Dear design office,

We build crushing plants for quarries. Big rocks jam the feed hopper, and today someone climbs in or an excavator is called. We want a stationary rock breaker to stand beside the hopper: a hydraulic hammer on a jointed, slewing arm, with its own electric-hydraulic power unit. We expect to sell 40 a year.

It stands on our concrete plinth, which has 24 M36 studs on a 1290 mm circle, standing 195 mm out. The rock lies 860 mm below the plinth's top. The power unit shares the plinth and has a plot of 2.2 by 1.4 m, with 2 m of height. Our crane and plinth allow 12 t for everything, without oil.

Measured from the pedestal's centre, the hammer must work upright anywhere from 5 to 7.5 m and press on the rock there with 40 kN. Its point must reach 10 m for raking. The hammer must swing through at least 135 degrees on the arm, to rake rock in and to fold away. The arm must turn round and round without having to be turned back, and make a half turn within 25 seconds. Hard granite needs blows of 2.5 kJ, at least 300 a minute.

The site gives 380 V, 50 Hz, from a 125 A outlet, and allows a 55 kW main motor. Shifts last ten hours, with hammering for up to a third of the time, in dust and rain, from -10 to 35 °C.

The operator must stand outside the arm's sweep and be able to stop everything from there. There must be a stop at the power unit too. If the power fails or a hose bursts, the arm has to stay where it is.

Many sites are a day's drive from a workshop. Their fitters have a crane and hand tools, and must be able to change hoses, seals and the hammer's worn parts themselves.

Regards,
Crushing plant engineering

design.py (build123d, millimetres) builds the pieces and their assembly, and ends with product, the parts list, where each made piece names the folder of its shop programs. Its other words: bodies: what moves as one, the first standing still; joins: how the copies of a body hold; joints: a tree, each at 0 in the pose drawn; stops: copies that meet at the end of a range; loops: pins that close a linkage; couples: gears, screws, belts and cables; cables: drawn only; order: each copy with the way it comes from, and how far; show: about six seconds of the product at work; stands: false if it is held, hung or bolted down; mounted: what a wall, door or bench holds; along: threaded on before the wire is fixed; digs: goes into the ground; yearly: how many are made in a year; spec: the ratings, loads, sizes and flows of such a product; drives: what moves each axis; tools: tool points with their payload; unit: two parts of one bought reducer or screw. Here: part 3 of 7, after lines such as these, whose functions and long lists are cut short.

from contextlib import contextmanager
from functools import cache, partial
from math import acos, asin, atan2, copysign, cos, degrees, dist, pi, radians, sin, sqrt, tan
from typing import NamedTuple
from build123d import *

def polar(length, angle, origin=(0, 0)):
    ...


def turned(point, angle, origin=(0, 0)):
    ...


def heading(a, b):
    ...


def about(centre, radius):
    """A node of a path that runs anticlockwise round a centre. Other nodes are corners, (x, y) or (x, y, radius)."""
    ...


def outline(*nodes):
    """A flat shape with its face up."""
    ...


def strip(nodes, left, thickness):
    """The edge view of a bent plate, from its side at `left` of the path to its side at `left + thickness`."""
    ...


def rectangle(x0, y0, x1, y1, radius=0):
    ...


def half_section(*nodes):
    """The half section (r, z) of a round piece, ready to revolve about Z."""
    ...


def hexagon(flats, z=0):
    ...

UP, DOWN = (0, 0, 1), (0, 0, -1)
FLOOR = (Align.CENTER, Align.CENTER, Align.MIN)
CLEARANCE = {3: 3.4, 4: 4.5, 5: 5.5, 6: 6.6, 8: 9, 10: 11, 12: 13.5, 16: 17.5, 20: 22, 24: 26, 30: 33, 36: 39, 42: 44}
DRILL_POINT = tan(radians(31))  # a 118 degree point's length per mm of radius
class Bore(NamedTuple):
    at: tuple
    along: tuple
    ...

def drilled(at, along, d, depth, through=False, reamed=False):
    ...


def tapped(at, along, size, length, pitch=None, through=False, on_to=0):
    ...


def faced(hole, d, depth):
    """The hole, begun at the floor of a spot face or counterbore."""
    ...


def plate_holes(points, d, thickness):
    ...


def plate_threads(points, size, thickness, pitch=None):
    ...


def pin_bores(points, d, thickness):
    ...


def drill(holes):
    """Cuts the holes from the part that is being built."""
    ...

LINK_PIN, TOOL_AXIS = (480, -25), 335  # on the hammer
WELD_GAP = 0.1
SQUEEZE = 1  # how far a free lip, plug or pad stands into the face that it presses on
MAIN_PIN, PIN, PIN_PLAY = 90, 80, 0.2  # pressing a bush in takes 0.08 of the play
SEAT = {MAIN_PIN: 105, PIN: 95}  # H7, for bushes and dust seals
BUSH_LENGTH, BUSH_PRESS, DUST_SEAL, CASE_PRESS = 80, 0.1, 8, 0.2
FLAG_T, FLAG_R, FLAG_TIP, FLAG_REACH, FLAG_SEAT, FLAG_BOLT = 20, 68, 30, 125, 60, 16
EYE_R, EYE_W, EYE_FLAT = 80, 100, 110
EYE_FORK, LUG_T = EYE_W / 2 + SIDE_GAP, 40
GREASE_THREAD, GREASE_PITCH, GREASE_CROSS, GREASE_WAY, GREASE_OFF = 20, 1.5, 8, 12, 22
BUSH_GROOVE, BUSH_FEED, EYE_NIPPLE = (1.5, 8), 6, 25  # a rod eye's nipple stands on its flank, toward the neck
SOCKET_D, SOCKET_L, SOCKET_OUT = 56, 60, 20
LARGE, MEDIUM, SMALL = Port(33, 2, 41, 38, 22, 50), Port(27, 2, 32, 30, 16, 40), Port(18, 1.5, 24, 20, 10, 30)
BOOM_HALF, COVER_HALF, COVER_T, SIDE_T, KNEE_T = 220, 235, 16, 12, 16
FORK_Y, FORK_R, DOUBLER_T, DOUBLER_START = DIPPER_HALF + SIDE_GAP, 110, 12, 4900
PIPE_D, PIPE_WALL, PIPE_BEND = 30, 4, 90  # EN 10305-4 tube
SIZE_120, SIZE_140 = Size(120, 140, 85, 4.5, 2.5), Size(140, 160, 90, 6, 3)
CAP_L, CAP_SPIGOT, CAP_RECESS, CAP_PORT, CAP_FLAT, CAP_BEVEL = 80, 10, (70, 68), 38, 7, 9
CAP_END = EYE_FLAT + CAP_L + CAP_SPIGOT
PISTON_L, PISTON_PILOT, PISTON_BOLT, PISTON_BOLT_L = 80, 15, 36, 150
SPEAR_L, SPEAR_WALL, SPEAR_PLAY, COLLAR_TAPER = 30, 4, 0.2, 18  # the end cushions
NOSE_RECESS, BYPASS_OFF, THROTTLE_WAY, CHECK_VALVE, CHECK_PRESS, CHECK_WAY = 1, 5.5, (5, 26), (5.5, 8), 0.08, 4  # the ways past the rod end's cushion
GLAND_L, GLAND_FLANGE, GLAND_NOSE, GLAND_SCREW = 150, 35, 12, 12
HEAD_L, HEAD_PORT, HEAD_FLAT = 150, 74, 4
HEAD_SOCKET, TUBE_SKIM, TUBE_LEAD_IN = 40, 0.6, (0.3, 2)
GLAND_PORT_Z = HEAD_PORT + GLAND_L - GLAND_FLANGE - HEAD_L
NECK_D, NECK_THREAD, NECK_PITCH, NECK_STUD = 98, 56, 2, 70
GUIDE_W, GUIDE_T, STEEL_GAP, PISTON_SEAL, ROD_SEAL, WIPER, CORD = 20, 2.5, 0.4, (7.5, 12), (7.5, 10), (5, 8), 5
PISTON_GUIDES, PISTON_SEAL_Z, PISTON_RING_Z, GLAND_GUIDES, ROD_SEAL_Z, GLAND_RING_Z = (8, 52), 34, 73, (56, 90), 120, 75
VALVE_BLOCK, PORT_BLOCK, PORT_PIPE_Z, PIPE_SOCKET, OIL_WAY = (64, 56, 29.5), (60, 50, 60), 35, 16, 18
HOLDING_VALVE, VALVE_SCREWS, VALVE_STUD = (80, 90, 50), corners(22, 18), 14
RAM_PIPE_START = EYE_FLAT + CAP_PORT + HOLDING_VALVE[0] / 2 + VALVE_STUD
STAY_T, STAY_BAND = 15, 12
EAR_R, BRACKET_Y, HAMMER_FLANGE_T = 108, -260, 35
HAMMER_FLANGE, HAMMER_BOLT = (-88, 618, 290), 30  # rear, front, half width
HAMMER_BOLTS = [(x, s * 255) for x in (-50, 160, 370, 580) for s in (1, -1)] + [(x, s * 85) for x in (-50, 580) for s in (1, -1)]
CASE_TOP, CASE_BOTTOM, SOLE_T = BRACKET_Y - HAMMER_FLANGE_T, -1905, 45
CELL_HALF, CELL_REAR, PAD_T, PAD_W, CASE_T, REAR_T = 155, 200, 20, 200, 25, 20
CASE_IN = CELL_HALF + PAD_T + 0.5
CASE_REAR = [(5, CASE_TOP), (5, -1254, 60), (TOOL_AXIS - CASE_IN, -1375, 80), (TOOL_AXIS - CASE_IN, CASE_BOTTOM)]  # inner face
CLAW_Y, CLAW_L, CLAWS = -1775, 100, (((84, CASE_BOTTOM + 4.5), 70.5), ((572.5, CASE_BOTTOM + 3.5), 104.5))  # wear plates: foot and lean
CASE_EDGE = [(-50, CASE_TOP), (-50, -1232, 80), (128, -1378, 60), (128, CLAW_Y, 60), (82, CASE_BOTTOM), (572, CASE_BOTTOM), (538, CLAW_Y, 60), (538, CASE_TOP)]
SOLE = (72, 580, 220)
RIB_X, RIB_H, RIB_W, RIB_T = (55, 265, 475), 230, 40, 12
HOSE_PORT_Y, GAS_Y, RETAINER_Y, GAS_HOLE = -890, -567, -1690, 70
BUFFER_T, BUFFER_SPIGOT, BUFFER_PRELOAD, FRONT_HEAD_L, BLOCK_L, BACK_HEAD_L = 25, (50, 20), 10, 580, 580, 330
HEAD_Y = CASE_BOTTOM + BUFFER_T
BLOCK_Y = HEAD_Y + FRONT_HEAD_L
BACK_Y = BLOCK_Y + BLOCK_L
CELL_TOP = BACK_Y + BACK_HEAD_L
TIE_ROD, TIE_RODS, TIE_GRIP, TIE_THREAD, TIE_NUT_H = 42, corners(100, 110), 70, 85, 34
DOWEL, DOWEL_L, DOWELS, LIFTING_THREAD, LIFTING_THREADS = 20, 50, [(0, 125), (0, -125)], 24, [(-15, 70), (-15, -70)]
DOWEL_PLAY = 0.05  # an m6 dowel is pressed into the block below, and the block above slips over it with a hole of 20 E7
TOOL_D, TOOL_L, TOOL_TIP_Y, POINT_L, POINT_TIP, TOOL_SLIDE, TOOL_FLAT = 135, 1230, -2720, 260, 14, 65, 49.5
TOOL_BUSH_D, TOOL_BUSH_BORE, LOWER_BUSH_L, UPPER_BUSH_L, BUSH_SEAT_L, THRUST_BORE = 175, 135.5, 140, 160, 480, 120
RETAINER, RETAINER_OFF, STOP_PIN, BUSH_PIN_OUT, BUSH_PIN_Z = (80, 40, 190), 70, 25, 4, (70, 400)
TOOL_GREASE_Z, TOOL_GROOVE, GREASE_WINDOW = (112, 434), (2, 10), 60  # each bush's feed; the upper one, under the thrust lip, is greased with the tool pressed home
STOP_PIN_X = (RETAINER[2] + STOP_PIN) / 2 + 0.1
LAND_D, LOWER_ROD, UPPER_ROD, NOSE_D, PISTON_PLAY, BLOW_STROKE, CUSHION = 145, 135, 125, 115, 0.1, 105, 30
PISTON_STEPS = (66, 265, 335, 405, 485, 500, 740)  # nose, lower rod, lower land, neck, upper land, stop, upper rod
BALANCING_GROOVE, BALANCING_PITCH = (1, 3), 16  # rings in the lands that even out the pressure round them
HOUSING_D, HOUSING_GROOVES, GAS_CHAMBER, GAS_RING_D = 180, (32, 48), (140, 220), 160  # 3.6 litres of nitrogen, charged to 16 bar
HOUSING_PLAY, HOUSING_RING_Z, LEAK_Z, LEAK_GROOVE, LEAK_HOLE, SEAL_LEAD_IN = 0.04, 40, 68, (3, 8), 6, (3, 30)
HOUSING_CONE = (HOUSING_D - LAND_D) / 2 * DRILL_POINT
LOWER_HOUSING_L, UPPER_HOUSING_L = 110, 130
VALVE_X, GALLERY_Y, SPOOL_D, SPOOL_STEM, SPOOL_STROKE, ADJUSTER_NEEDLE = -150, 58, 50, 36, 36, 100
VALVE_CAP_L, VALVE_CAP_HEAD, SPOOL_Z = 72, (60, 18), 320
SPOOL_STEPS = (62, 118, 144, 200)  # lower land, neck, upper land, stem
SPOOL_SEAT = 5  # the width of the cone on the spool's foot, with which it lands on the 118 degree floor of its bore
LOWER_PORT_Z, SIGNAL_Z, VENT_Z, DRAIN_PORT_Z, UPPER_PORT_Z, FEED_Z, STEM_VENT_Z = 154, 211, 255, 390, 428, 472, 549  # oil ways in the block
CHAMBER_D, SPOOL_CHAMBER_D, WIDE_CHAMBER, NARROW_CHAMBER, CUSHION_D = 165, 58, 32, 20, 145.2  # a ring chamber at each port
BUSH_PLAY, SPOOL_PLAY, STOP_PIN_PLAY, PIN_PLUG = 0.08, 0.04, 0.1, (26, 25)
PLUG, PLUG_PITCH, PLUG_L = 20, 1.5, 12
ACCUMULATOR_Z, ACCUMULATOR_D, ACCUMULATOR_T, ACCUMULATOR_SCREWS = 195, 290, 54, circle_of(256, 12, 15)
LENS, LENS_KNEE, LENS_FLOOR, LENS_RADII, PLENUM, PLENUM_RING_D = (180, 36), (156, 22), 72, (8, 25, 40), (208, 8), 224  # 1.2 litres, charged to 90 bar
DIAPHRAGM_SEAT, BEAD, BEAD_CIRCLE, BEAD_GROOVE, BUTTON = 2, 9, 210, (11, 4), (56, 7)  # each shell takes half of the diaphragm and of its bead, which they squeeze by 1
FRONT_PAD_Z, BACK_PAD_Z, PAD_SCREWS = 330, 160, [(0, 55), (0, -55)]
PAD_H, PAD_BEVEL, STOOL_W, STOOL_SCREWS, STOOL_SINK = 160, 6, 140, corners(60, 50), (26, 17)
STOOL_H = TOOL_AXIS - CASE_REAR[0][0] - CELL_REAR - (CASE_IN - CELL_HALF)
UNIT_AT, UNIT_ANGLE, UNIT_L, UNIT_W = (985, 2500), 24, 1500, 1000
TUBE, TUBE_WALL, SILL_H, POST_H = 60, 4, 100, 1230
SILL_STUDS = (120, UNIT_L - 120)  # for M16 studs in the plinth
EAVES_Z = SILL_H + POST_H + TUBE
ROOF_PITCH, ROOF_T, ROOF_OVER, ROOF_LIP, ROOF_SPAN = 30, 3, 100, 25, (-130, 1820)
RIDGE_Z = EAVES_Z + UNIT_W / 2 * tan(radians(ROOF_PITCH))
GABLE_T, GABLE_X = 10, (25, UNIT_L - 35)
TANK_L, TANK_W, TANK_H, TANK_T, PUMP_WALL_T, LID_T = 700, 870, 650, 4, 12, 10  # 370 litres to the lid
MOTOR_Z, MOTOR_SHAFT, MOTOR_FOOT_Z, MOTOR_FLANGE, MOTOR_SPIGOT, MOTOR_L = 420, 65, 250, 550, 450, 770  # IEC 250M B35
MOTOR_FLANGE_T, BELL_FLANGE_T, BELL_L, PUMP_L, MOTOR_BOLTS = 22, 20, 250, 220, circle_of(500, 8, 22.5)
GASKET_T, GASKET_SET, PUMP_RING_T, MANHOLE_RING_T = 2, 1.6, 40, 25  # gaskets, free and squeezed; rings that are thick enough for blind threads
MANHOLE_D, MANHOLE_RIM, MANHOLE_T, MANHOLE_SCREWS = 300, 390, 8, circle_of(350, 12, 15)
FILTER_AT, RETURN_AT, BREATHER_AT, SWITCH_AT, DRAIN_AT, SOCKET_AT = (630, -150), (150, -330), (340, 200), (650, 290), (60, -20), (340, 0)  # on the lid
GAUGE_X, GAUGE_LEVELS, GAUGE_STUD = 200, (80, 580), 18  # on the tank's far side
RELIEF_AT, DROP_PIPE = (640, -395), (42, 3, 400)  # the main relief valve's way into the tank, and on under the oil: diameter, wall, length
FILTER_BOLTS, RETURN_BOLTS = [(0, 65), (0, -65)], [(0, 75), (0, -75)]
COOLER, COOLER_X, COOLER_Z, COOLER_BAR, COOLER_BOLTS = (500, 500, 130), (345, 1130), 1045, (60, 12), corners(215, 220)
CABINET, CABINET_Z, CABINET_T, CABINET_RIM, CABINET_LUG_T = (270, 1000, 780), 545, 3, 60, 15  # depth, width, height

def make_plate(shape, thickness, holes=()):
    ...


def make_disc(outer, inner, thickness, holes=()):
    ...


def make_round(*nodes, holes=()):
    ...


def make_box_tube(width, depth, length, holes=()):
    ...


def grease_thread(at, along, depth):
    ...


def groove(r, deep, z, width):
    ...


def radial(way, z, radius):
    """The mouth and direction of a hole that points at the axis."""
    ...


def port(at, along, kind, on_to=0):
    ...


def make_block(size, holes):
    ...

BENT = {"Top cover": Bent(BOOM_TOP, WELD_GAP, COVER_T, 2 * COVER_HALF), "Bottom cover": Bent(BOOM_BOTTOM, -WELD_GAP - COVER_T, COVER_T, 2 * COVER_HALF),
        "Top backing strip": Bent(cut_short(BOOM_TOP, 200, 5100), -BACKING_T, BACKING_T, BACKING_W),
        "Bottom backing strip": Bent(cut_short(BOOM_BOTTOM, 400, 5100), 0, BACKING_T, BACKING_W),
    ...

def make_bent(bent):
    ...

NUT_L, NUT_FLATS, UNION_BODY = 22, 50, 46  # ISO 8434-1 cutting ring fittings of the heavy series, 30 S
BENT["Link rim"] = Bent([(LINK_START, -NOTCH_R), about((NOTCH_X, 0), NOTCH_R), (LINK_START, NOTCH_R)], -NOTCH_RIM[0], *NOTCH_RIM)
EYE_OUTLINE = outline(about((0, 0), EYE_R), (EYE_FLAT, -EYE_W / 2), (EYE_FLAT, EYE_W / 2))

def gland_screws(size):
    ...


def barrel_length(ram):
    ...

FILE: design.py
def make_barrel(ram):
    r, bore, spigot, end, (flare, lead) = ram.size.tube / 2, ram.size.bore / 2, (ram.size.tube - TUBE_SKIM) / 2, barrel_length(ram), TUBE_LEAD_IN
    return make_round((bore, 0), (r, 0), (r, end - HEAD_SOCKET - 2), (spigot, end - HEAD_SOCKET - 2), (spigot, end), (bore + flare, end), (bore, end - lead))


def gland_holes(size):
    return [drilled((*p, GLAND_L), DOWN, CLEARANCE[GLAND_SCREW], GLAND_FLANGE, through=True) for p in gland_screws(size)]


O_RING_DEPTH, O_RING_W, ROD_PLAY = 4.1, 6.6, 0.1
GUIDE_DEPTH = GUIDE_T + ROD_PLAY / 2 - STEEL_GAP


def gland_ports(size):
    return [drilled(*radial(way, GLAND_PORT_Z, size.seat / 2), 10, (size.seat - size.rod) / 2, through=True) for way in range(0, 360, 90)]


def bypass_at(size, side, z=NOSE_RECESS):
    return side * (size.rod / 2 + SPEAR_WALL + BYPASS_OFF), 0, z


def check_seat(size):
    return drilled(bypass_at(size, -1), UP, CHECK_VALVE[0], CHECK_VALVE[1] + 1, reamed=True)


def gland_bypasses(size):
    """From the nose to two of the ports: a throttle that is always open, and a way through the check valve."""
    wide, deep = THROTTLE_WAY
    ways = [drilled(bypass_at(size, side, z), UP, d, GLAND_PORT_Z - z, through=True) for side, d, z in ((1, size.throttle, NOSE_RECESS + deep), (-1, CHECK_WAY, NOSE_RECESS))]
    return [drilled(bypass_at(size, 1), UP, wide, deep), check_seat(size), *ways]


def make_check_valve():
    d, length = CHECK_VALVE
    return make_disc(d + CHECK_PRESS, CHECK_WAY - 1, length)


def make_gland(size):
    """The oil leaves through its counterbore, which the piston's collar shuts at the end of the stroke, and then through the throttle. The check valve starts the piston back."""
    r, spigot, nose, inner, shoulder = size.head / 2, size.seat / 2 - 0.04, size.bore / 2 - 0.5, size.rod / 2 + STEEL_GAP, GLAND_L - GLAND_FLANGE
    pocket, floor = size.rod / 2 + SPEAR_WALL, GLAND_PORT_Z + OIL_WAY / 2
    outside = [(nose - 1, 0), (nose, 1), (nose, GLAND_NOSE), (spigot, GLAND_NOSE + 6), *groove(spigot, -5, floor - OIL_WAY, OIL_WAY), *groove(spigot, -O_RING_DEPTH, GLAND_RING_Z - O_RING_W / 2, O_RING_W),
               (spigot, shoulder), (r - 1, shoulder), (r, shoulder + 1), (r, GLAND_L - 2), (r - 2, GLAND_L)]
    inside = [(nose - size.stop, 0), (nose - size.stop, NOSE_RECESS), (pocket + 1, NOSE_RECESS), (pocket, NOSE_RECESS + 1), (pocket, floor), (inner, floor),
              *(p for z in GLAND_GUIDES for p in groove(inner, GUIDE_DEPTH, z, GUIDE_W)), *groove(inner, ROD_SEAL[0] - STEEL_GAP, ROD_SEAL_Z, ROD_SEAL[1]),
              (inner, GLAND_L - WIPER[1]), (size.rod / 2 + WIPER[0], GLAND_L - WIPER[1]), (size.rod / 2 + WIPER[0], GLAND_L)]
    return make_round(*outside, *inside[::-1], holes=gland_holes(size) + gland_ports(size) + gland_bypasses(size))


def make_piston(size):
    """An O-ring round the rod keeps the oil from the bolt's hole. A spear enters the cap and a tapered collar the gland, to cushion the stroke's ends."""
    r, hole, pilot, top = size.bore / 2 - STEEL_GAP, CLEARANCE[PISTON_BOLT] / 2, size.rod / 2 + 0.03, PISTON_L + SPEAR_L
    spear, collar = (CAP_RECESS[0] - SPEAR_PLAY) / 2, (size.rod - SPEAR_PLAY) / 2 + SPEAR_WALL
    low, high = (groove(r, -GUIDE_DEPTH, z, GUIDE_W) for z in PISTON_GUIDES)
    return make_round((hole, -SPEAR_L), (spear - 1, -SPEAR_L), (spear, 6 - SPEAR_L), (spear, 0), (r - 1, 0), (r, 1), *low, *groove(r, STEEL_GAP - PISTON_SEAL[0], PISTON_SEAL_Z, PISTON_SEAL[1]), *high,
                      (r, PISTON_L - 1), (r - 1, PISTON_L), (collar, PISTON_L), (collar, top - COLLAR_TAPER), (collar - 1, top), (pilot + 1, top), (pilot, top - 1),
                      *groove(pilot, O_RING_DEPTH - 0.03, PISTON_RING_Z - O_RING_W / 2, O_RING_W)[::-1], (pilot, PISTON_L - PISTON_PILOT), (hole, PISTON_L - PISTON_PILOT))


def rod_length(ram):
    return ram.closed - EYE_FLAT - ram.neck - (CAP_END + PISTON_L - PISTON_PILOT)


def rod_holes(ram):
    return [tapped((0, 0, 0), UP, PISTON_BOLT, 65), tapped((0, 0, rod_length(ram)), DOWN, NECK_THREAD, NECK_STUD + 5, NECK_PITCH)]


ROD_CHAMFER = 2


def make_rod(ram):
    r, length = ram.size.rod / 2, rod_length(ram)
    return make_round((0, 0), (r - ROD_CHAMFER, 0), (r, ROD_CHAMFER), (r, length - ROD_CHAMFER), (r - ROD_CHAMFER, length), (0, length), holes=rod_holes(ram))


def rod_eye_plane(ram):
    """The eye's side view, with the rod along Z and its end at the origin."""
    return Plane(origin=(0, 0, ram.neck + EYE_FLAT), x_dir=DOWN, z_dir=(0, -1, 0))


def rod_eye_holes(ram):
    return [hole._replace(at=(0, -EYE_W / 2, ram.neck + EYE_FLAT), along=(0, 1, 0)) for hole in pin_bores([(0, 0)], SEAT[ram.pin], EYE_W)]


EYE_FLANK = heading((0, 0), (EYE_FLAT, EYE_W / 2)) + degrees(acos(EYE_R / dist((0, 0), (EYE_FLAT, EYE_W / 2))))  # the way that the flank faces


def rod_eye_grease(ram):
    """The lift cylinders' eyes take theirs from the knee pin's ends."""
    (down, out), (drop, lean) = turned((EYE_R, -EYE_NIPPLE), EYE_FLANK), polar(1, EYE_FLANK)
    at, along = (out, 0, ram.neck + EYE_FLAT - down), (-lean, 0, drop)
    return [grease_thread(at, along, 0), drilled(at, along, GREASE_CROSS, EYE_R - SEAT[PIN] / 2 + 12, through=True)] if ram.pin == PIN else []


def make_rod_eye(ram):
    r, stud = NECK_D / 2, NECK_THREAD / 2
    with BuildPart() as eye:
        extrude(rod_eye_plane(ram) * EYE_OUTLINE, EYE_W / 2, both=True)
        revolve(half_section((0, -NECK_STUD), (stud - 2, -NECK_STUD), (stud, 2 - NECK_STUD), (stud, -6), (stud - 2, -6), (stud - 2, 0), (r - 2, 0), (r, 2), (r, ram.neck), (0, ram.neck)), Axis.Z)
        drill(rod_eye_holes(ram) + rod_eye_grease(ram))
    return eye.part


PIPE_INLET = ((-PORT_BLOCK[0] / 2, 0, PORT_PIPE_Z), (1, 0, 0))
VALVE_BLOCK_HOLES = plate_holes([(0, 0)], OIL_WAY, VALVE_BLOCK[2]) + [tapped((*p, VALVE_BLOCK[2]), DOWN, 10, 18) for p in VALVE_SCREWS]  # blind, as oil stands in the joint beneath
PORT_BLOCK_HOLES = [drilled(*PIPE_INLET, PIPE_D + 0.25, PIPE_SOCKET), drilled(*PIPE_INLET, PIPE_D - 2 * PIPE_WALL, (PORT_BLOCK[0] + OIL_WAY) / 2 + 1), drilled((0, 0, 0), UP, OIL_WAY, PORT_PIPE_Z)]


def make_valve_block():
    return make_block(VALVE_BLOCK, VALVE_BLOCK_HOLES)


def make_port_block():
    return make_block(PORT_BLOCK, PORT_BLOCK_HOLES)


HOLDING_PORTS = [port((0, s * HOLDING_VALVE[1] / 2, HOLDING_VALVE[2] / 2), (0, -s, 0), MEDIUM) for s in (1, -1)]  # for the hoses to the cap end and the rod end

def make_holding_valve():
    """Flanged over the cap's port, with the rod end's pipe in its end, so that no hose holds the load."""
    length, _, high = HOLDING_VALVE
    rise = pipe_radius(SIZE_120) - SIZE_120.tube / 2 + CAP_FLAT - VALVE_BLOCK[2]
    front, rear = Plane(origin=(length / 2, 0, rise), x_dir=(0, 1, 0), z_dir=(1, 0, 0)), Plane(origin=(-length / 2, 0, rise), x_dir=(0, 1, 0), z_dir=(-1, 0, 0))
    inlet = (length / 2 + VALVE_STUD + NUT_L, 0, rise), (-1, 0, 0)
    with BuildPart() as valve:
        Box(*HOLDING_VALVE, align=FLOOR)
        extrude(front * hexagon(UNION_BODY), VALVE_STUD)
        extrude(front * hexagon(NUT_FLATS, VALVE_STUD), NUT_L)
        for s in (1, -1):
            extrude(rear * (Pos(s * 20, 0) * hexagon(22)), 6)  # the two cartridges' caps
        drill([*HOLDING_PORTS, drilled(*inlet, PIPE_D, NUT_L, through=True), drilled(*inlet, OIL_WAY, NUT_L + VALVE_STUD), drilled((0, 0, 0), UP, OIL_WAY, 8)] + plate_holes(VALVE_SCREWS, CLEARANCE[10], high))
    return valve.part


def pipe_radius(size):
    return size.head / 2 - HEAD_FLAT + PORT_PIPE_Z


def head_port_at(ram):
    return ram.gland_end - GLAND_FLANGE - HEAD_L + HEAD_PORT


def ram_pipe_length(ram):
    return head_port_at(ram) - PORT_BLOCK[0] / 2 + PIPE_SOCKET - RAM_PIPE_START


def make_ram_pipe(ram):
    return make_disc(PIPE_D, PIPE_D - 2 * PIPE_WALL, ram_pipe_length(ram))


def make_pipe_stay(size):
    with BuildPart() as stay:
        with BuildSketch():
            Circle(size.tube / 2 + STAY_BAND)
            add(outline((size.tube / 2, -30), about((pipe_radius(size), 0), PIPE_D / 2 + STAY_BAND), (size.tube / 2, 30)))
            Circle(size.tube / 2 + WELD_GAP, mode=Mode.SUBTRACT)
            with Locations((pipe_radius(size), 0)):
                Circle(PIPE_D / 2 + 0.25, mode=Mode.SUBTRACT)
        extrude(amount=STAY_T)
    return stay.part


def make_ring(inner, radial_width, length):
    return make_disc(inner + 2 * radial_width, inner, length)


def make_piston_seal(size):
    r, (wide, high) = size.bore / 2, PISTON_SEAL
    return make_round((r - wide, 0), (r - 1, 0), (r + SQUEEZE, 3), (r + SQUEEZE, high - 3), (r - 1, high), (r - wide, high))


def make_guide_ring(inner):
    """Tape that is cut to length, with a gap between its ends."""
    with BuildPart() as ring:
        revolve(Plane.XZ * rectangle(inner / 2, 0, inner / 2 + GUIDE_T, GUIDE_W), Axis.Z, 356)
    return ring.part


def make_u_cup(rod):
    r, (wide, high) = rod / 2, ROD_SEAL
    return make_round((r - SQUEEZE, 0), (r + 2, 0), (r + wide / 2, 4), (r + wide - 2, 0), (r + wide, 0), (r + wide, high), (r + 0.2, high), (r - SQUEEZE, 5))


def make_wiper(rod):
    r, (wide, high) = rod / 2, WIPER
    return make_round((r + 1, 0), (r + wide + CASE_PRESS / 2, 0), (r + wide + CASE_PRESS / 2, high), (r + 2, high), (r - SQUEEZE / 2, high + 3), (r, high))


# each O-ring's bore as fitted; all are squeezed from 5 to 4.1
O_RINGS = {**{f"Gland O-ring {s.bore}": s.seat - 2 * O_RING_DEPTH for s in (SIZE_120, SIZE_140)}, **{f"Piston O-ring {s.rod}": s.rod + 2 * (O_RING_DEPTH - CORD) for s in (SIZE_120, SIZE_140)},
           "Housing O-ring": HOUSING_D - 2 * O_RING_DEPTH, "Valve cap O-ring": VALVE_CAP_HEAD[0] - 2 * O_RING_DEPTH, "Gas O-ring": GAS_RING_D - 2 * CORD, "Accumulator O-ring": PLENUM_RING_D - 2 * CORD}


def make_o_ring(inner):
    with BuildPart() as ring:
        Torus((inner + CORD) / 2, CORD / 2)
    return ring.part


# ================================================================ hammer: bracket and case

EAR_FLAG_WAYS = (-50, -130)
EAR_HOLES = pin_bores([(0, 0), LINK_PIN], PIN, LUG_T) + plate_threads([polar(FLAG_REACH, way, p) for way, p in zip(EAR_FLAG_WAYS, ((0, 0), LINK_PIN))], FLAG_BOLT, LUG_T)
EAR_FOOT = BRACKET_Y + HAMMER_FLANGE_T
WEB_X, WEB_H = (15, 505), 70


def make_ear():
    return make_plate(outline((-65, EAR_FOOT), (598, EAR_FOOT), about(LINK_PIN, EAR_R + 10), (250, 35, 400), about((0, 0), EAR_R)), LUG_T, EAR_HOLES)


def make_bracket_web():
    return make_plate(rectangle(0, -FORK_Y, WEB_H, FORK_Y), CASE_T)


HAMMER_FLANGE_HOLES = plate_holes(HAMMER_BOLTS, CLEARANCE[HAMMER_BOLT], HAMMER_FLANGE_T)


def make_bracket_base():
    rear, front, half = HAMMER_FLANGE
    return make_plate(rectangle(rear, -half, front, half, 25), HAMMER_FLANGE_T, HAMMER_FLANGE_HOLES)


def make_case_flange():
    with BuildPart() as flange:
        add(make_bracket_base())
        extrude(rectangle(CASE_REAR[0][0], -CASE_IN, TOOL_AXIS + CASE_IN, CASE_IN, 12), HAMMER_FLANGE_T, mode=Mode.SUBTRACT)
    return flange.part


GAS_X = -160
KEY_HOLES = {"Near": (TOOL_AXIS + GAS_X, GAS_Y), "Far": (TOOL_AXIS + VALVE_X, BLOCK_Y + DRAIN_PORT_Z)}  # for the gas valve and the stroke adjuster


def make_case_side(side):
    drift_holes = plate_holes([(TOOL_AXIS + s * STOP_PIN_X, RETAINER_Y) for s in (1, -1)], 40, CASE_T)
    return make_plate(outline(*CASE_EDGE), CASE_T, drift_holes + plate_holes([KEY_HOLES[side]], GAS_HOLE, CASE_T))


def make_case_front():
    lower, upper = (HEAD_Y + z for z in TOOL_GREASE_Z)
    with BuildPart() as plate:
        extrude(rectangle(CASE_BOTTOM, -CASE_IN, CASE_TOP, CASE_IN), CASE_T)
        extrude(rectangle(lower - GREASE_WINDOW / 2, -105, RETAINER_Y + 55, 105, 25), CASE_T, mode=Mode.SUBTRACT)  # for the retainers and the lower bush's nipple
        drill(plate_holes([(upper, 0)], GREASE_WINDOW, CASE_T))
    return plate.part


# for the hoses and the accumulator's gas valve: down from the top, height, width, corner radius
REAR_WINDOWS = [(CASE_TOP - HOSE_PORT_Y, 170, 230, 40), (CASE_TOP - BLOCK_Y - ACCUMULATOR_Z, 70, 70, 25)]
DRIFT_HOLES = [drilled((TOOL_AXIS - CASE_IN - REAR_T, RETAINER_Y, CASE_IN + s * RETAINER_OFF), (1, 0, 0), 25, REAR_T, through=True) for s in (1, -1)]  # behind the retainers


def make_case_rear():
    with BuildPart() as plate:
        add(make_bent(BENT["Case rear"]))
        for down, high, wide, radius in REAR_WINDOWS:
            with BuildSketch(Plane(origin=(CASE_REAR[0][0], CASE_TOP - down, CASE_IN), x_dir=(0, 1, 0), z_dir=(-1, 0, 0))):
                RectangleRounded(high, wide, radius)
            extrude(amount=REAR_T, mode=Mode.SUBTRACT)
        drill(DRIFT_HOLES)
    return plate.part


def make_claw():
    return make_plate(rectangle(0, -CASE_IN, CLAW_L, CASE_IN), SIDE_T)


def make_sole():
    rear, front, half = SOLE
    return make_plate(rectangle(rear, -half, front, half, 25), SOLE_T, plate_holes([(TOOL_AXIS, 0)], TOOL_BUSH_D, SOLE_T))


def make_case_rib():
    return make_plate(outline((0, 0), (0, -RIB_H), (8, -RIB_H), (RIB_W, -20), (RIB_W, 0)), RIB_T)


def make_case_plug():
    r = GAS_HOLE / 2 + SQUEEZE
    return make_round((0, -18), (r - 3, -18), (r, -14), (r, 0), (r + 8, 0), (r + 8, 4), (r + 4, 7), (0, 7))


def make_bottom_buffer():
    half = CASE_IN + SQUEEZE  # so that it stays in the case when the cell is drawn
    return make_plate(rectangle(-half, -half, half, half, 15), BUFFER_T, plate_holes([(0, 0)], TOOL_BUSH_D + 5, BUFFER_T))


def make_top_buffer():
    high = BRACKET_Y - CELL_TOP + BUFFER_PRELOAD  # the bracket squeezes it, with four times the cell's weight
    d, deep = BUFFER_SPIGOT
    return make_round((0, 2 - deep), (d / 2, 2 - deep), (d / 2, 0), (105, 0, 10), (105, high, 10), (0, high))


PAD_HOLES = [Bore((*p, PAD_T), DOWN, CLEARANCE[10], PAD_T, True, sink=28.4) for p in PAD_SCREWS]
PAD_EDGE = [(PAD_H / 2, 0), (PAD_H / 2, PAD_T - PAD_BEVEL), (PAD_H / 2 - PAD_BEVEL, PAD_T)]
PAD_SECTION = PAD_EDGE + [(-y, z) for y, z in PAD_EDGE[::-1]]


def make_pad():
    """Its bevels lead the cell into the case."""
    with BuildPart() as pad:
        extrude(Plane.YZ * outline(*PAD_SECTION), PAD_W / 2, both=True)
        drill(PAD_HOLES)
    return pad.part


STOOL_SEATS = [faced(hole, *STOOL_SINK) for hole in plate_holes(STOOL_SCREWS, CLEARANCE[16], STOOL_H)]
STOOL_HOLES = STOOL_SEATS + [tapped((*p, STOOL_H), DOWN, 10, 24) for p in PAD_SCREWS]


def make_pad_stool():
    """Carries the upper rear pad out past the accumulator, to the case's rear wall."""
    return make_block((PAD_W, STOOL_W, STOOL_H), STOOL_HOLES)


# ================================================================ hammer: the cell, with z along the tool and x forward

def pad_threads(z, ways):
    return [tapped((*turned((CELL_HALF, across), way), z + up), (*polar(-1, way), 0), 10, 24) for way in ways for across, up in PAD_SCREWS]


def tie_holes(length):
    return plate_holes(TIE_RODS, CLEARANCE[TIE_ROD], length)


def dowel_holes(z, along, play=0):
    return [drilled((*p, z), along, DOWEL + play, DOWEL_L / 2, reamed=True) for p in DOWELS]


def across(x, z, d, reamed=False):
    return drilled((x, -CELL_HALF, z), (0, 1, 0), d, 2 * CELL_HALF, through=True, reamed=reamed)


RETAINER_Z = RETAINER_Y - HEAD_Y
FRONT_PAD_WAYS, BACK_PAD_WAYS = (0, 90, 180, 270), (0, 90, 270)
CROSS_PINS = [(s * STOP_PIN_X, RETAINER_Z) for s in (1, -1)] + [(TOOL_BUSH_D / 2 + BUSH_PIN_OUT, z) for z in BUSH_PIN_Z]
TOOL_GREASE = [grease_thread((CELL_HALF, 0, z), (-1, 0, 0), CELL_HALF - TOOL_BUSH_D / 2 + 3) for z in TOOL_GREASE_Z]
FRONT_HEAD_HOLES = ([across(x, z, STOP_PIN, reamed=True) for x, z in CROSS_PINS] + [drilled((0, 0, 0), UP, TOOL_BUSH_D, BUSH_SEAT_L, reamed=True), drilled((0, 0, FRONT_HEAD_L), DOWN, LOWER_ROD + 5, FRONT_HEAD_L - BUSH_SEAT_L, through=True, reamed=True)]
                    + [tapped((*p, FRONT_HEAD_L), DOWN, TIE_ROD, TIE_GRIP + 8) for p in TIE_RODS] + pad_threads(FRONT_PAD_Z, FRONT_PAD_WAYS) + TOOL_GREASE + dowel_holes(FRONT_HEAD_L, DOWN))
SLOT_PLAY, SLOT_R = 0.25, 19


def make_front_head():
    high, wide, _ = RETAINER
    with BuildPart() as head:
        Box(2 * CELL_HALF, 2 * CELL_HALF, FRONT_HEAD_L, align=FLOOR)
        with BuildSketch(Plane.YZ):
            with Locations([(s * RETAINER_OFF, RETAINER_Z) for s in (1, -1)]):
                RectangleRounded(wide + 2 * SLOT_PLAY, high + 2 * SLOT_PLAY, SLOT_R)
        extrude(amount=CELL_HALF, both=True, mode=Mode.SUBTRACT)
        drill(FRONT_HEAD_HOLES)
    return head.part


def plugged(at, along, depth):
    return tapped(at, along, PLUG, PLUG_L + 3, PLUG_PITCH, on_to=depth)


def from_rear(y, z, to_x):
    return plugged((-CELL_REAR, y, z), (1, 0, 0), CELL_REAR + to_x)


def from_side(side, z):
    return plugged((VALVE_X, side * CELL_HALF, z), (0, -side, 0), CELL_HALF)


# The pressure gallery lies on -y, the return gallery on +y. What feeds the blow, 40 litres a second at the last, is 31 across
GALLERY_PLUGS = [
    *(port((VALVE_X, s * GALLERY_Y, BLOCK_L), DOWN, LARGE, on_to=BLOCK_L - VENT_Z + 6) for s in (1, -1)), port((VALVE_X, -GALLERY_Y, 0), UP, LARGE, on_to=VENT_Z),
    port((VALVE_X, -CELL_HALF, FEED_Z), (0, 1, 0), LARGE, on_to=CELL_HALF),  # pressure to the spool's neck, and to its shoulder, which sends it back
    port((-CELL_REAR, 0, UPPER_PORT_Z), (1, 0, 0), LARGE, on_to=CELL_REAR - 65),  # the spool feeds and drains the upper chamber
]
BLOCK_PLUGS = [
    from_rear(0, SIGNAL_Z, -65),  # the signal port, to the spool's foot
    from_rear(GALLERY_Y, VENT_Z, -35),  # vents the signal through the piston's neck
    *(from_rear(GALLERY_Y, z, -60) for z in (LEAK_Z, BLOCK_L - LEAK_Z)),  # drain the grooves ahead of the seals
    plugged((VALVE_X, GALLERY_Y, 0), UP, VENT_Z),  # takes the lower one on to the return gallery
    from_side(1, STEM_VENT_Z),  # vents the spool's stem
]
LOWER_PORT = drilled((-CELL_REAR, -GALLERY_Y, LOWER_PORT_Z), (1, 0, 0), LARGE.size - LARGE.pitch, CELL_REAR - 30)  # joins accumulator, pressure gallery and lower chamber
ADJUSTER_SEAT = from_side(1, DRAIN_PORT_Z)  # the upper chamber's return, which the stroke adjuster throttles
HAMMER_PORTS = [port((-CELL_REAR, s * GALLERY_Y, HOSE_PORT_Y - BLOCK_Y), (1, 0, 0), LARGE, on_to=CELL_REAR + VALVE_X - 4) for s in (1, -1)]
BLOCK_HOLES = ([drilled((0, 0, BLOCK_L), DOWN, LAND_D, BLOCK_L, through=True, reamed=True), drilled((0, 0, 0), UP, HOUSING_D, LOWER_HOUSING_L - HOUSING_CONE, reamed=True),
                drilled((0, 0, BLOCK_L), DOWN, HOUSING_D, UPPER_HOUSING_L - HOUSING_CONE, reamed=True), drilled((VALVE_X, 0, BLOCK_L), DOWN, SPOOL_D, BLOCK_L - SPOOL_Z - DRILL_POINT, reamed=True),
                drilled((VALVE_X, 0, BLOCK_L), DOWN, 28, BLOCK_L - SIGNAL_Z), drilled((VALVE_X, 0, BLOCK_L), DOWN, *VALVE_CAP_HEAD, reamed=True), LOWER_PORT, ADJUSTER_SEAT]
               + GALLERY_PLUGS + BLOCK_PLUGS + HAMMER_PORTS + tie_holes(BLOCK_L) + dowel_holes(0, UP, DOWEL_PLAY) + dowel_holes(BLOCK_L, DOWN)
               + [tapped((-CELL_REAR, y, ACCUMULATOR_Z + z), (1, 0, 0), 16, 26) for y, z in ACCUMULATOR_SCREWS])


def chamber(z, width):
    return z - width / 2, z + width / 2


PISTON_CHAMBERS = [chamber(LOWER_PORT_Z, WIDE_CHAMBER), chamber(SIGNAL_Z, NARROW_CHAMBER), chamber(VENT_Z, NARROW_CHAMBER), chamber(UPPER_PORT_Z, WIDE_CHAMBER)]
SPOOL_CHAMBERS = [chamber(DRAIN_PORT_Z, NARROW_CHAMBER), chamber(UPPER_PORT_Z, WIDE_CHAMBER), (FEED_Z - WIDE_CHAMBER / 2, SPOOL_Z + SPOOL_STEPS[2] + SPOOL_STROKE + 2)]
CUSHION_POCKET = (LOWER_HOUSING_L - 1, PISTON_CHAMBERS[0][0])  # 2 mm past the tool the land shuts 62 cm3 of oil in here, which brakes a blank blow
SEAT_MOUTHS = [(0, 0, 1, HOUSING_D), (0, BLOCK_L, -1, HOUSING_D), (VALVE_X, BLOCK_L, -1, VALVE_CAP_HEAD[0])]  # x, z, way in, diameter


def make_cell_block(length, holes):
    with BuildPart() as block:
        extrude(rectangle(-CELL_REAR, -CELL_HALF, CELL_HALF, CELL_HALF), length)
        drill(holes)
    return block.part


def make_cylinder_block():
    deep, angle = SEAL_LEAD_IN
    with BuildPart() as block:
        add(make_cell_block(BLOCK_L, []))
        for x, d, spans in ((0, CHAMBER_D, PISTON_CHAMBERS), (0, CUSHION_D, [CUSHION_POCKET]), (VALVE_X, SPOOL_CHAMBER_D, SPOOL_CHAMBERS)):
            for low, high in spans:
                with Locations((x, 0, low)):
                    Cylinder(d / 2, high - low, align=FLOOR, mode=Mode.SUBTRACT)
        for x, z, way, d in SEAT_MOUTHS:
            lead_in = half_section((0, z), (d / 2 + deep * tan(radians(angle)), z), (d / 2 - deep * tan(radians(angle)), z + 2 * way * deep), (0, z + 2 * way * deep))
            revolve(Pos(x, 0) * lead_in, Axis((x, 0, 0), UP), mode=Mode.SUBTRACT)
        drill(BLOCK_HOLES)
    return block.part


GAS_Z = GAS_Y - BACK_Y
GAS_SEAT, GAS_PLUG = plugged((GAS_X, -CELL_HALF, GAS_Z), (0, 1, 0), CELL_HALF), from_rear(0, GAS_Z, -70)
BACK_HEAD_HOLES = ([drilled((0, 0, 0), UP, *GAS_CHAMBER, reamed=True), drilled((0, 0, BACK_HEAD_L), DOWN, *BUFFER_SPIGOT), GAS_SEAT, GAS_PLUG] + tie_holes(BACK_HEAD_L) + dowel_holes(0, UP, DOWEL_PLAY)
                   + pad_threads(BACK_PAD_Z, BACK_PAD_WAYS) + [tapped((-CELL_REAR, y, BACK_PAD_Z + z), (1, 0, 0), 16, 42) for y, z in STOOL_SCREWS]
                   + [tapped((*p, BACK_HEAD_L), DOWN, LIFTING_THREAD, 42) for p in LIFTING_THREADS])  # two DIN 580 eye bolts lift the cell by these


def make_back_head():
    return make_cell_block(BACK_HEAD_L, BACK_HEAD_HOLES)


TIE_ROD_L = TIE_GRIP + BLOCK_L + BACK_HEAD_L + TIE_NUT_H + 11


def make_tie_rod():
    return make_disc(TIE_ROD, 0, TIE_ROD_L)


def land(r, start, end):
    """A land with its balancing grooves."""
    (deep, wide), count = BALANCING_GROOVE, max(1, (end - start) // BALANCING_PITCH - 1)
    levels = [(start + end - wide) / 2 + (k - (count - 1) / 2) * BALANCING_PITCH for k in range(count)]
    return [(r, start), *(p for z in levels for p in groove(r, -deep, z, wide)), (r, end)]


def make_hammer_piston():
    nose, rod, waist, neck, upper, stop, top = PISTON_STEPS
    n, lower, big, small = NOSE_D / 2, *((d - PISTON_PLAY) / 2 for d in (LOWER_ROD, LAND_D, UPPER_ROD))
    return make_round((0, 0), (n - 3, 0), (n, 3), (n, nose), (lower - 2.5, nose + 7), (lower, nose + 14), (lower, rod), *land(big, rod, waist), (lower, waist), (lower, neck), *land(big, neck, upper),
                      (lower, upper), (lower, stop), (small, stop), (small, top - 6), (small - 2, top), (0, top))


def leak_holes(bore):
    return [drilled(*radial(way, LEAK_Z, HOUSING_D / 2), LEAK_HOLE, (HOUSING_D - bore) / 2, through=True) for way in range(45, 360, 90)]


def make_seal_housing(bore, length, gas=False):
    """Stands on its outer face, where the upper one seals the gas with an O-ring; its cone seats in the block. Oil that passes its close bore drains off ahead of the seals."""
    r, inner, (deep, wide) = (HOUSING_D - HOUSING_PLAY) / 2, bore / 2, LEAK_GROOVE
    face = [(inner, O_RING_DEPTH + 1), (inner + 1, O_RING_DEPTH), (GAS_RING_D / 2, O_RING_DEPTH), (GAS_RING_D / 2, 0)] if gas else [(inner, 1), (inner + 1, 0)]
    grooves = [p for z in HOUSING_GROOVES for p in groove(inner, ROD_SEAL[0], z, ROD_SEAL[1])] + groove(inner, deep, LEAK_Z - wide / 2, wide)
    return make_round(*face, (r - 1, 0), (r, 1), *groove(r, -O_RING_DEPTH, HOUSING_RING_Z - O_RING_W / 2, O_RING_W), *groove(r, -deep, LEAK_Z - wide / 2, wide),
                      (r, length - HOUSING_CONE - 0.1), (LAND_D / 2 - 0.2, length), (inner, length), *grooves[::-1], holes=leak_holes(bore))


def make_spool():
    foot, neck, shoulder, top = SPOOL_STEPS
    r, stem = (SPOOL_D - SPOOL_PLAY) / 2, (SPOOL_STEM - SPOOL_PLAY) / 2
    tip = -SPOOL_SEAT * DRILL_POINT
    return make_round((0, tip), (r - 1 - SPOOL_SEAT, tip), (r - 1, 0), *land(r, 1, foot), (15, foot), (15, neck), *land(r, neck, shoulder), (stem, shoulder), (stem, top - 1), (stem - 1, top), (0, top))


VALVE_CAP_Z, CAP_RING_Z = BLOCK_L - VALVE_CAP_L, VALVE_CAP_L - VALVE_CAP_HEAD[1] / 2
STEM_ROOM, CAP_VENT_Z = SPOOL_Z + SPOOL_STEPS[3] + SPOOL_STROKE - VALVE_CAP_Z, STEM_VENT_Z - VALVE_CAP_Z
VALVE_CAP_HOLES = [drilled((0, SPOOL_D / 2, CAP_VENT_Z), (0, -1, 0), 8, 12, through=True), tapped((0, 0, VALVE_CAP_L), DOWN, 10, 12)]  # the stem's vent, and a thread for a puller


def valve_cap_nodes():
    r, head, stem, under = (SPOOL_D - SPOOL_PLAY) / 2, VALVE_CAP_HEAD[0] / 2 - 0.04, SPOOL_STEM / 2, VALVE_CAP_L - VALVE_CAP_HEAD[1]
    return [(stem + 1, 0), (r - 1, 0), (r, 1), *groove(r, -3, CAP_VENT_Z - 5, 10), (r, under - (head - r) * DRILL_POINT), (head, under), *groove(head, -O_RING_DEPTH, CAP_RING_Z - O_RING_W / 2, O_RING_W),
            (head, VALVE_CAP_L - 1), (head - 1, VALVE_CAP_L), (0, VALVE_CAP_L), (0, STEM_ROOM), (stem, STEM_ROOM), (stem, 1)]


def make_valve_cap():
    """Its head seats on a cone in the block, and the back head holds it down."""
    return make_round(*valve_cap_nodes(), holes=VALVE_CAP_HOLES)


def pin_groove(z):
    return groove((TOOL_BUSH_D - BUSH_PLAY) / 2, BUSH_PIN_OUT - STOP_PIN / 2 - 0.2, z - STOP_PIN / 2 - 0.1, STOP_PIN + 0.2)


def grease_grooves(z):
    """A bush's outer and inner ring grooves, so that it takes its grease whichever way it has turned."""
    deep, wide = TOOL_GROOVE
    return groove((TOOL_BUSH_D - BUSH_PLAY) / 2, -deep, z - wide / 2, wide), groove(TOOL_BUSH_BORE / 2, deep, z - wide / 2, wide)[::-1]


def tool_bush_feeds(z):
    return [drilled(*radial(way, z, TOOL_BUSH_D / 2), BUSH_FEED, (TOOL_BUSH_D - TOOL_BUSH_BORE) / 2, through=True) for way in range(45, 360, 90)]


UPPER_BUSH_Z = BUSH_SEAT_L - UPPER_BUSH_L
LOWER_FEED_Z, UPPER_FEED_Z = TOOL_GREASE_Z[0], TOOL_GREASE_Z[1] - UPPER_BUSH_Z


def make_lower_tool_bush():
    r, inner, top, (outside, inside) = (TOOL_BUSH_D - BUSH_PLAY) / 2, TOOL_BUSH_BORE / 2, LOWER_BUSH_L, grease_grooves(LOWER_FEED_Z)
    return make_round((inner + 4, 0), (r - 1, 0), (r, 1), *pin_groove(BUSH_PIN_Z[0]), *outside, (r, top - 3), (r - 2, top), (inner + 2, top), (inner, top - 2), *inside, (inner, 4), holes=tool_bush_feeds(LOWER_FEED_Z))


def make_upper_tool_bush():
    r, inner, top, lip = (TOOL_BUSH_D - BUSH_PLAY) / 2, TOOL_BUSH_BORE / 2, UPPER_BUSH_L, TOOL_TIP_Y + TOOL_L + TOOL_SLIDE - HEAD_Y - UPPER_BUSH_Z
    cone, (outside, inside) = 15, grease_grooves(UPPER_FEED_Z)
    return make_round((inner + 4, 0), (r - 1, 0), (r, 1), *pin_groove(BUSH_PIN_Z[1] - UPPER_BUSH_Z), *outside, (r, top), (r - cone, top + cone * DRILL_POINT), (THRUST_BORE / 2, top + cone * DRILL_POINT),
                      (THRUST_BORE / 2, lip), (inner, lip), *inside, (inner, 4), holes=tool_bush_feeds(UPPER_FEED_Z))


FLAT_TOP = RETAINER_Y + RETAINER[0] / 2 - TOOL_TIP_Y
FLAT_L = RETAINER[0] + TOOL_SLIDE + 10
POINT_ANGLE = degrees(atan2((TOOL_D - POINT_TIP) / 2, POINT_L))


def make_tool():
    """A moil point, standing on its tip."""
    with BuildPart() as tool:
        Cylinder(TOOL_D / 2, TOOL_L, align=FLOOR)
        facet = outline((POINT_TIP / 2, 0), (TOOL_D, 0), polar(POINT_L + 40, 90 - POINT_ANGLE, (POINT_TIP / 2, 0)))
        flat = rectangle(TOOL_FLAT, FLAT_TOP - FLAT_L, TOOL_D, FLAT_TOP, SLOT_R)  # runs out with the retainer's radius
        for way, cut in [(90 * k, facet) for k in range(4)] + [(90, flat), (270, flat)]:
            extrude(Rot(0, 0, way) * (Plane.XZ * cut), TOOL_D, both=True, mode=Mode.SUBTRACT)
    return tool.part


RETAINER_HOLES = [tapped((0, 0, z), along, 12, 20) for z, along in ((0, UP), (RETAINER[2], DOWN))]  # for a puller, at either end


def make_retainer():
    high, wide, length = RETAINER
    return make_plate(rectangle(-wide / 2, -high / 2, wide / 2, high / 2, SLOT_R), length, RETAINER_HOLES)


CROSS_PIN_L = 2 * (CELL_HALF - PIN_PLUG[1])


def make_cross_pin():
    """Slides in between two rubber plugs, and is drifted out to change the tool or a bush."""
    r, length = (STOP_PIN - STOP_PIN_PLAY) / 2, CROSS_PIN_L
    return make_round((0, 0), (r - 1, 0), (r, 3), (r, length - 3), (r - 1, length), (0, length))


def make_pin_plug():
    r, length = PIN_PLUG[0] / 2, PIN_PLUG[1]
    return make_round((0, -length), (r - 2, -length), (r, 4 - length), (r, 0), (0, 0))


RIM_Z = ACCUMULATOR_T - DIAPHRAGM_SEAT
DISH_Z = RIM_Z - LENS[1]
DISH = [(LENS[0] / 2, RIM_Z, LENS_RADII[0]), (LENS_KNEE[0] / 2, RIM_Z - LENS_KNEE[1], LENS_RADII[1]), (LENS_FLOOR / 2, DISH_Z, LENS_RADII[2])]


def accumulator_nodes(hole, *back):
    """A half shell on its back, with a seat for the diaphragm's rim and a dished room that has no edge."""
    r, top, seat = ACCUMULATOR_D / 2, ACCUMULATOR_T, (BEAD_CIRCLE + BEAD_GROOVE[0]) / 2
    return [*back, (r - 4, 0), (r, 4), (r, top - 1), (r - 1, top), (seat, top), (seat, RIM_Z), *DISH, (hole, DISH_Z)]


ACCUMULATOR_HOLES = plate_holes(ACCUMULATOR_SCREWS, CLEARANCE[16], ACCUMULATOR_T)
GAS_THREAD = [tapped((0, 0, 0), UP, PLUG, DISH_Z, PLUG_PITCH, through=True)]
ACCUMULATOR_INLET = 32
# a recess in the body's back leads the oil from the block's port to the middle
BODY_NODES = accumulator_nodes(ACCUMULATOR_INLET / 2, (ACCUMULATOR_INLET / 2, PLENUM[1]), (PLENUM[0] / 2, PLENUM[1]), (PLENUM[0] / 2, O_RING_DEPTH), (PLENUM_RING_D / 2, O_RING_DEPTH), (PLENUM_RING_D / 2, 0))
COVER_NODES = accumulator_nodes(0, (0, 0))


def make_accumulator_shell(nodes, holes):
    wide, deep = BEAD_GROOVE
    with BuildPart() as shell:
        revolve(half_section(*nodes), Axis.Z)
        revolve(Plane.XZ * rectangle((BEAD_CIRCLE - wide) / 2, ACCUMULATOR_T - deep, (BEAD_CIRCLE + wide) / 2, ACCUMULATOR_T), Axis.Z, mode=Mode.SUBTRACT)
        drill(holes)
    return shell.part


def make_accumulator_body():
    return make_accumulator_shell(BODY_NODES, ACCUMULATOR_HOLES)


def make_accumulator_cover():
    return make_accumulator_shell(COVER_NODES, ACCUMULATOR_HOLES + GAS_THREAD)


def make_accumulator_diaphragm():
    """Moulded to the body's dish, on which the gas lays it; oil rolls it over into the cover without stretching it. Its button shuts the inlet."""
    with BuildPart() as diaphragm:
        revolve(Plane.XZ * strip([(0, DISH_Z), *DISH[::-1], (BEAD_CIRCLE / 2, RIM_Z)], 0, 2 * DIAPHRAGM_SEAT), Axis.Z)
        with Locations((0, 0, ACCUMULATOR_T)):
            Torus(BEAD_CIRCLE / 2, BEAD / 2)
        with Locations((0, 0, DISH_Z)):
            Cylinder(BUTTON[0] / 2, BUTTON[1], align=FLOOR)
    return diaphragm.part


def make_plug(size):
    with BuildPart() as plug:
        with Locations((0, 0, -PLUG_L)):
            Cylinder(size / 2, PLUG_L, align=FLOOR)
        extrude(hexagon(size // 2), 6, dir=DOWN, mode=Mode.SUBTRACT)
    return plug.part


def make_screw_in_valve(needle=0):
    """A gas charging valve, or with a needle the stroke adjuster."""
    with BuildPart() as valve:
        with Locations((0, 0, -PLUG_L)):
            Cylinder(PLUG / 2, PLUG_L, align=FLOOR)
        extrude(hexagon(24), 7)
        with Locations((0, 0, -PLUG_L - needle)):
            Cylinder(6, PLUG_L + needle + 13, align=FLOOR)
    return valve.part


# ================================================================ power unit

SILL_HOLES = [drilled((0, SILL_H / 2, z), (0, -1, 0), CLEARANCE[16], SILL_H, through=True) for z in SILL_STUDS]


def make_sill():
    return make_box_tube(TUBE, SILL_H, UNIT_L, SILL_HOLES)


def make_cross_sill():
    return make_box_tube(TUBE, SILL_H, UNIT_W - 2 * TUBE)


def make_post():
    return make_box_tube(TUBE, TUBE, POST_H)


def make_eaves_rail():
    return make_box_tube(TUBE, TUBE, UNIT_L)


def make_tie_rail():
    return make_box_tube(TUBE, TUBE, UNIT_W - 2 * TUBE)

def make_gable():
    slope, middle, wide = tan(radians(ROOF_PITCH)), UNIT_W / 2, 140
    top = RIDGE_Z - WELD_GAP
    return make_plate(outline((10, EAVES_Z), (wide, EAVES_Z), (middle, top - wide * slope, 20), (UNIT_W - wide, EAVES_Z), (UNIT_W - 10, EAVES_Z), (UNIT_W - 10, top - (middle - 10) * slope), (middle, top, 6), (10, top - (middle - 10) * slope)), GABLE_T)


def make_roof_eye():
    rise, half = (ROOF_T + WELD_GAP) / cos(radians(ROOF_PITCH)), 50
    foot = rise - half * tan(radians(ROOF_PITCH))
    return make_plate(outline((-half, foot), (0, rise), (half, foot), (half, 85, 20), (-half, 85, 20)), GABLE_T, plate_holes([(0, 45)], 40, GABLE_T))


MOTOR_SHIM = (75, 3)  # packed to suit once the flange is tight, so that the feet strain nothing
MOTOR_PAD = (80, 100, MOTOR_Z - MOTOR_FOOT_Z - SILL_H - MOTOR_SHIM[1])
MOTOR_PAD_HOLES = [tapped((0, 0, MOTOR_PAD[2]), DOWN, 20, 40)]


def make_motor_pad():
    return make_block(MOTOR_PAD, MOTOR_PAD_HOLES)


def make_motor_shim():
    half, slot = MOTOR_SHIM[0] / 2, CLEARANCE[20] / 2
    return make_plate(rectangle(-half, -half, half, half, 5) - outline(about((0, 0), slot), about((half, 0), slot)), MOTOR_SHIM[1])


COOLER_BAR_HOLES = plate_holes([(x + dx, 0) for x in COOLER_X for dx, dy in COOLER_BOLTS if dy > 0], CLEARANCE[10], COOLER_BAR[1])


def make_cooler_bar():
    return make_plate(rectangle(0, -COOLER_BAR[0] / 2, UNIT_L, COOLER_BAR[0] / 2), COOLER_BAR[1], COOLER_BAR_HOLES)


CABINET_LUG_HOLES = plate_threads([(0, 0)], 10, CABINET_LUG_T)


def make_cabinet_lug():
    return make_plate(rectangle(-18, -30, 18, 30, 4), CABINET_LUG_T, CABINET_LUG_HOLES)


TANK_AXIS = (0, MOTOR_Z - SILL_H)
PUMP_WALL_HOLES = plate_holes([TANK_AXIS], MOTOR_FLANGE + 2 * WELD_GAP, PUMP_WALL_T)
TANK_DRAIN = (-330, 30)
TANK_END_HOLES = plate_holes([TANK_AXIS], MANHOLE_RIM + 2 * WELD_GAP, PUMP_WALL_T) + plate_threads([TANK_DRAIN], PLUG, PUMP_WALL_T, PLUG_PITCH)
PUMP_RING_HOLES = [tapped((*p, PUMP_RING_T), DOWN, 16, 26) for p in MOTOR_BOLTS]
MANHOLE_RING_HOLES = [tapped((*p, MANHOLE_RING_T), DOWN, 10, 14) for p in MANHOLE_SCREWS]


def make_pump_ring():
    return make_disc(MOTOR_FLANGE, MOTOR_SPIGOT + 2, PUMP_RING_T, PUMP_RING_HOLES)


def make_manhole_ring():
    return make_disc(MANHOLE_RIM, MANHOLE_D, MANHOLE_RING_T, MANHOLE_RING_HOLES)


GAUGE_HOLES = [drilled((TANK_W / 2, y, GAUGE_X), (-1, 0, 0), CLEARANCE[12], TANK_T, through=True) for y in GAUGE_LEVELS]
GAUGE_SPAN = GAUGE_LEVELS[1] - GAUGE_LEVELS[0]


def make_tank_shell():
    with BuildPart() as shell:
        add(make_bent(BENT["Tank shell"]))
        drill(GAUGE_HOLES)
    return shell.part


def make_sight_gauge():
    with BuildPart() as gauge:
        extrude(outline(about((0, 0), 20), about((GAUGE_SPAN, 0), 20)), 25)
        with Locations((0, 0, -GAUGE_STUD), (GAUGE_SPAN, 0, -GAUGE_STUD)):
            Cylinder(6, GAUGE_STUD, align=FLOOR)  # hollow bolts
    return gauge.part


def make_tank_wall(holes):
    return make_plate(outline(*BENT["Tank shell"].path), PUMP_WALL_T, holes)


BAFFLE_Y = -262


def make_baffle():
    """The returning oil has to go round its free end."""
    length = TANK_L - 180
    return make_plate(outline((0, 0), (length, 0), (length, 450, 30), (0, 450)), TANK_T)


LID_DRAIN, = plate_threads([DRAIN_AT], SMALL.size, LID_T, SMALL.pitch)
LID_HOLES = (plate_holes([SOCKET_AT, RELIEF_AT], SOCKET_D, LID_T) + plate_holes([RETURN_AT], 101, LID_T) + plate_threads([turned(p, 0, FILTER_AT) for p in FILTER_BOLTS] + [turned(p, 0, RETURN_AT) for p in RETURN_BOLTS], 10, LID_T)
             + plate_threads([BREATHER_AT, SWITCH_AT], LARGE.size, LID_T, LARGE.pitch) + [LID_DRAIN])


def make_tank_lid():
    return make_plate(rectangle(0, -TANK_W / 2, TANK_L, TANK_W / 2, 5), LID_T, LID_HOLES)


def make_drop_pipe():
    d, wall, length = DROP_PIPE
    return make_disc(d, d - 2 * wall, length)


MANHOLE_HOLES = plate_holes(MANHOLE_SCREWS, CLEARANCE[10], MANHOLE_T)


def make_manhole_cover():
    return make_disc(MANHOLE_RIM, 0, MANHOLE_T, MANHOLE_HOLES)
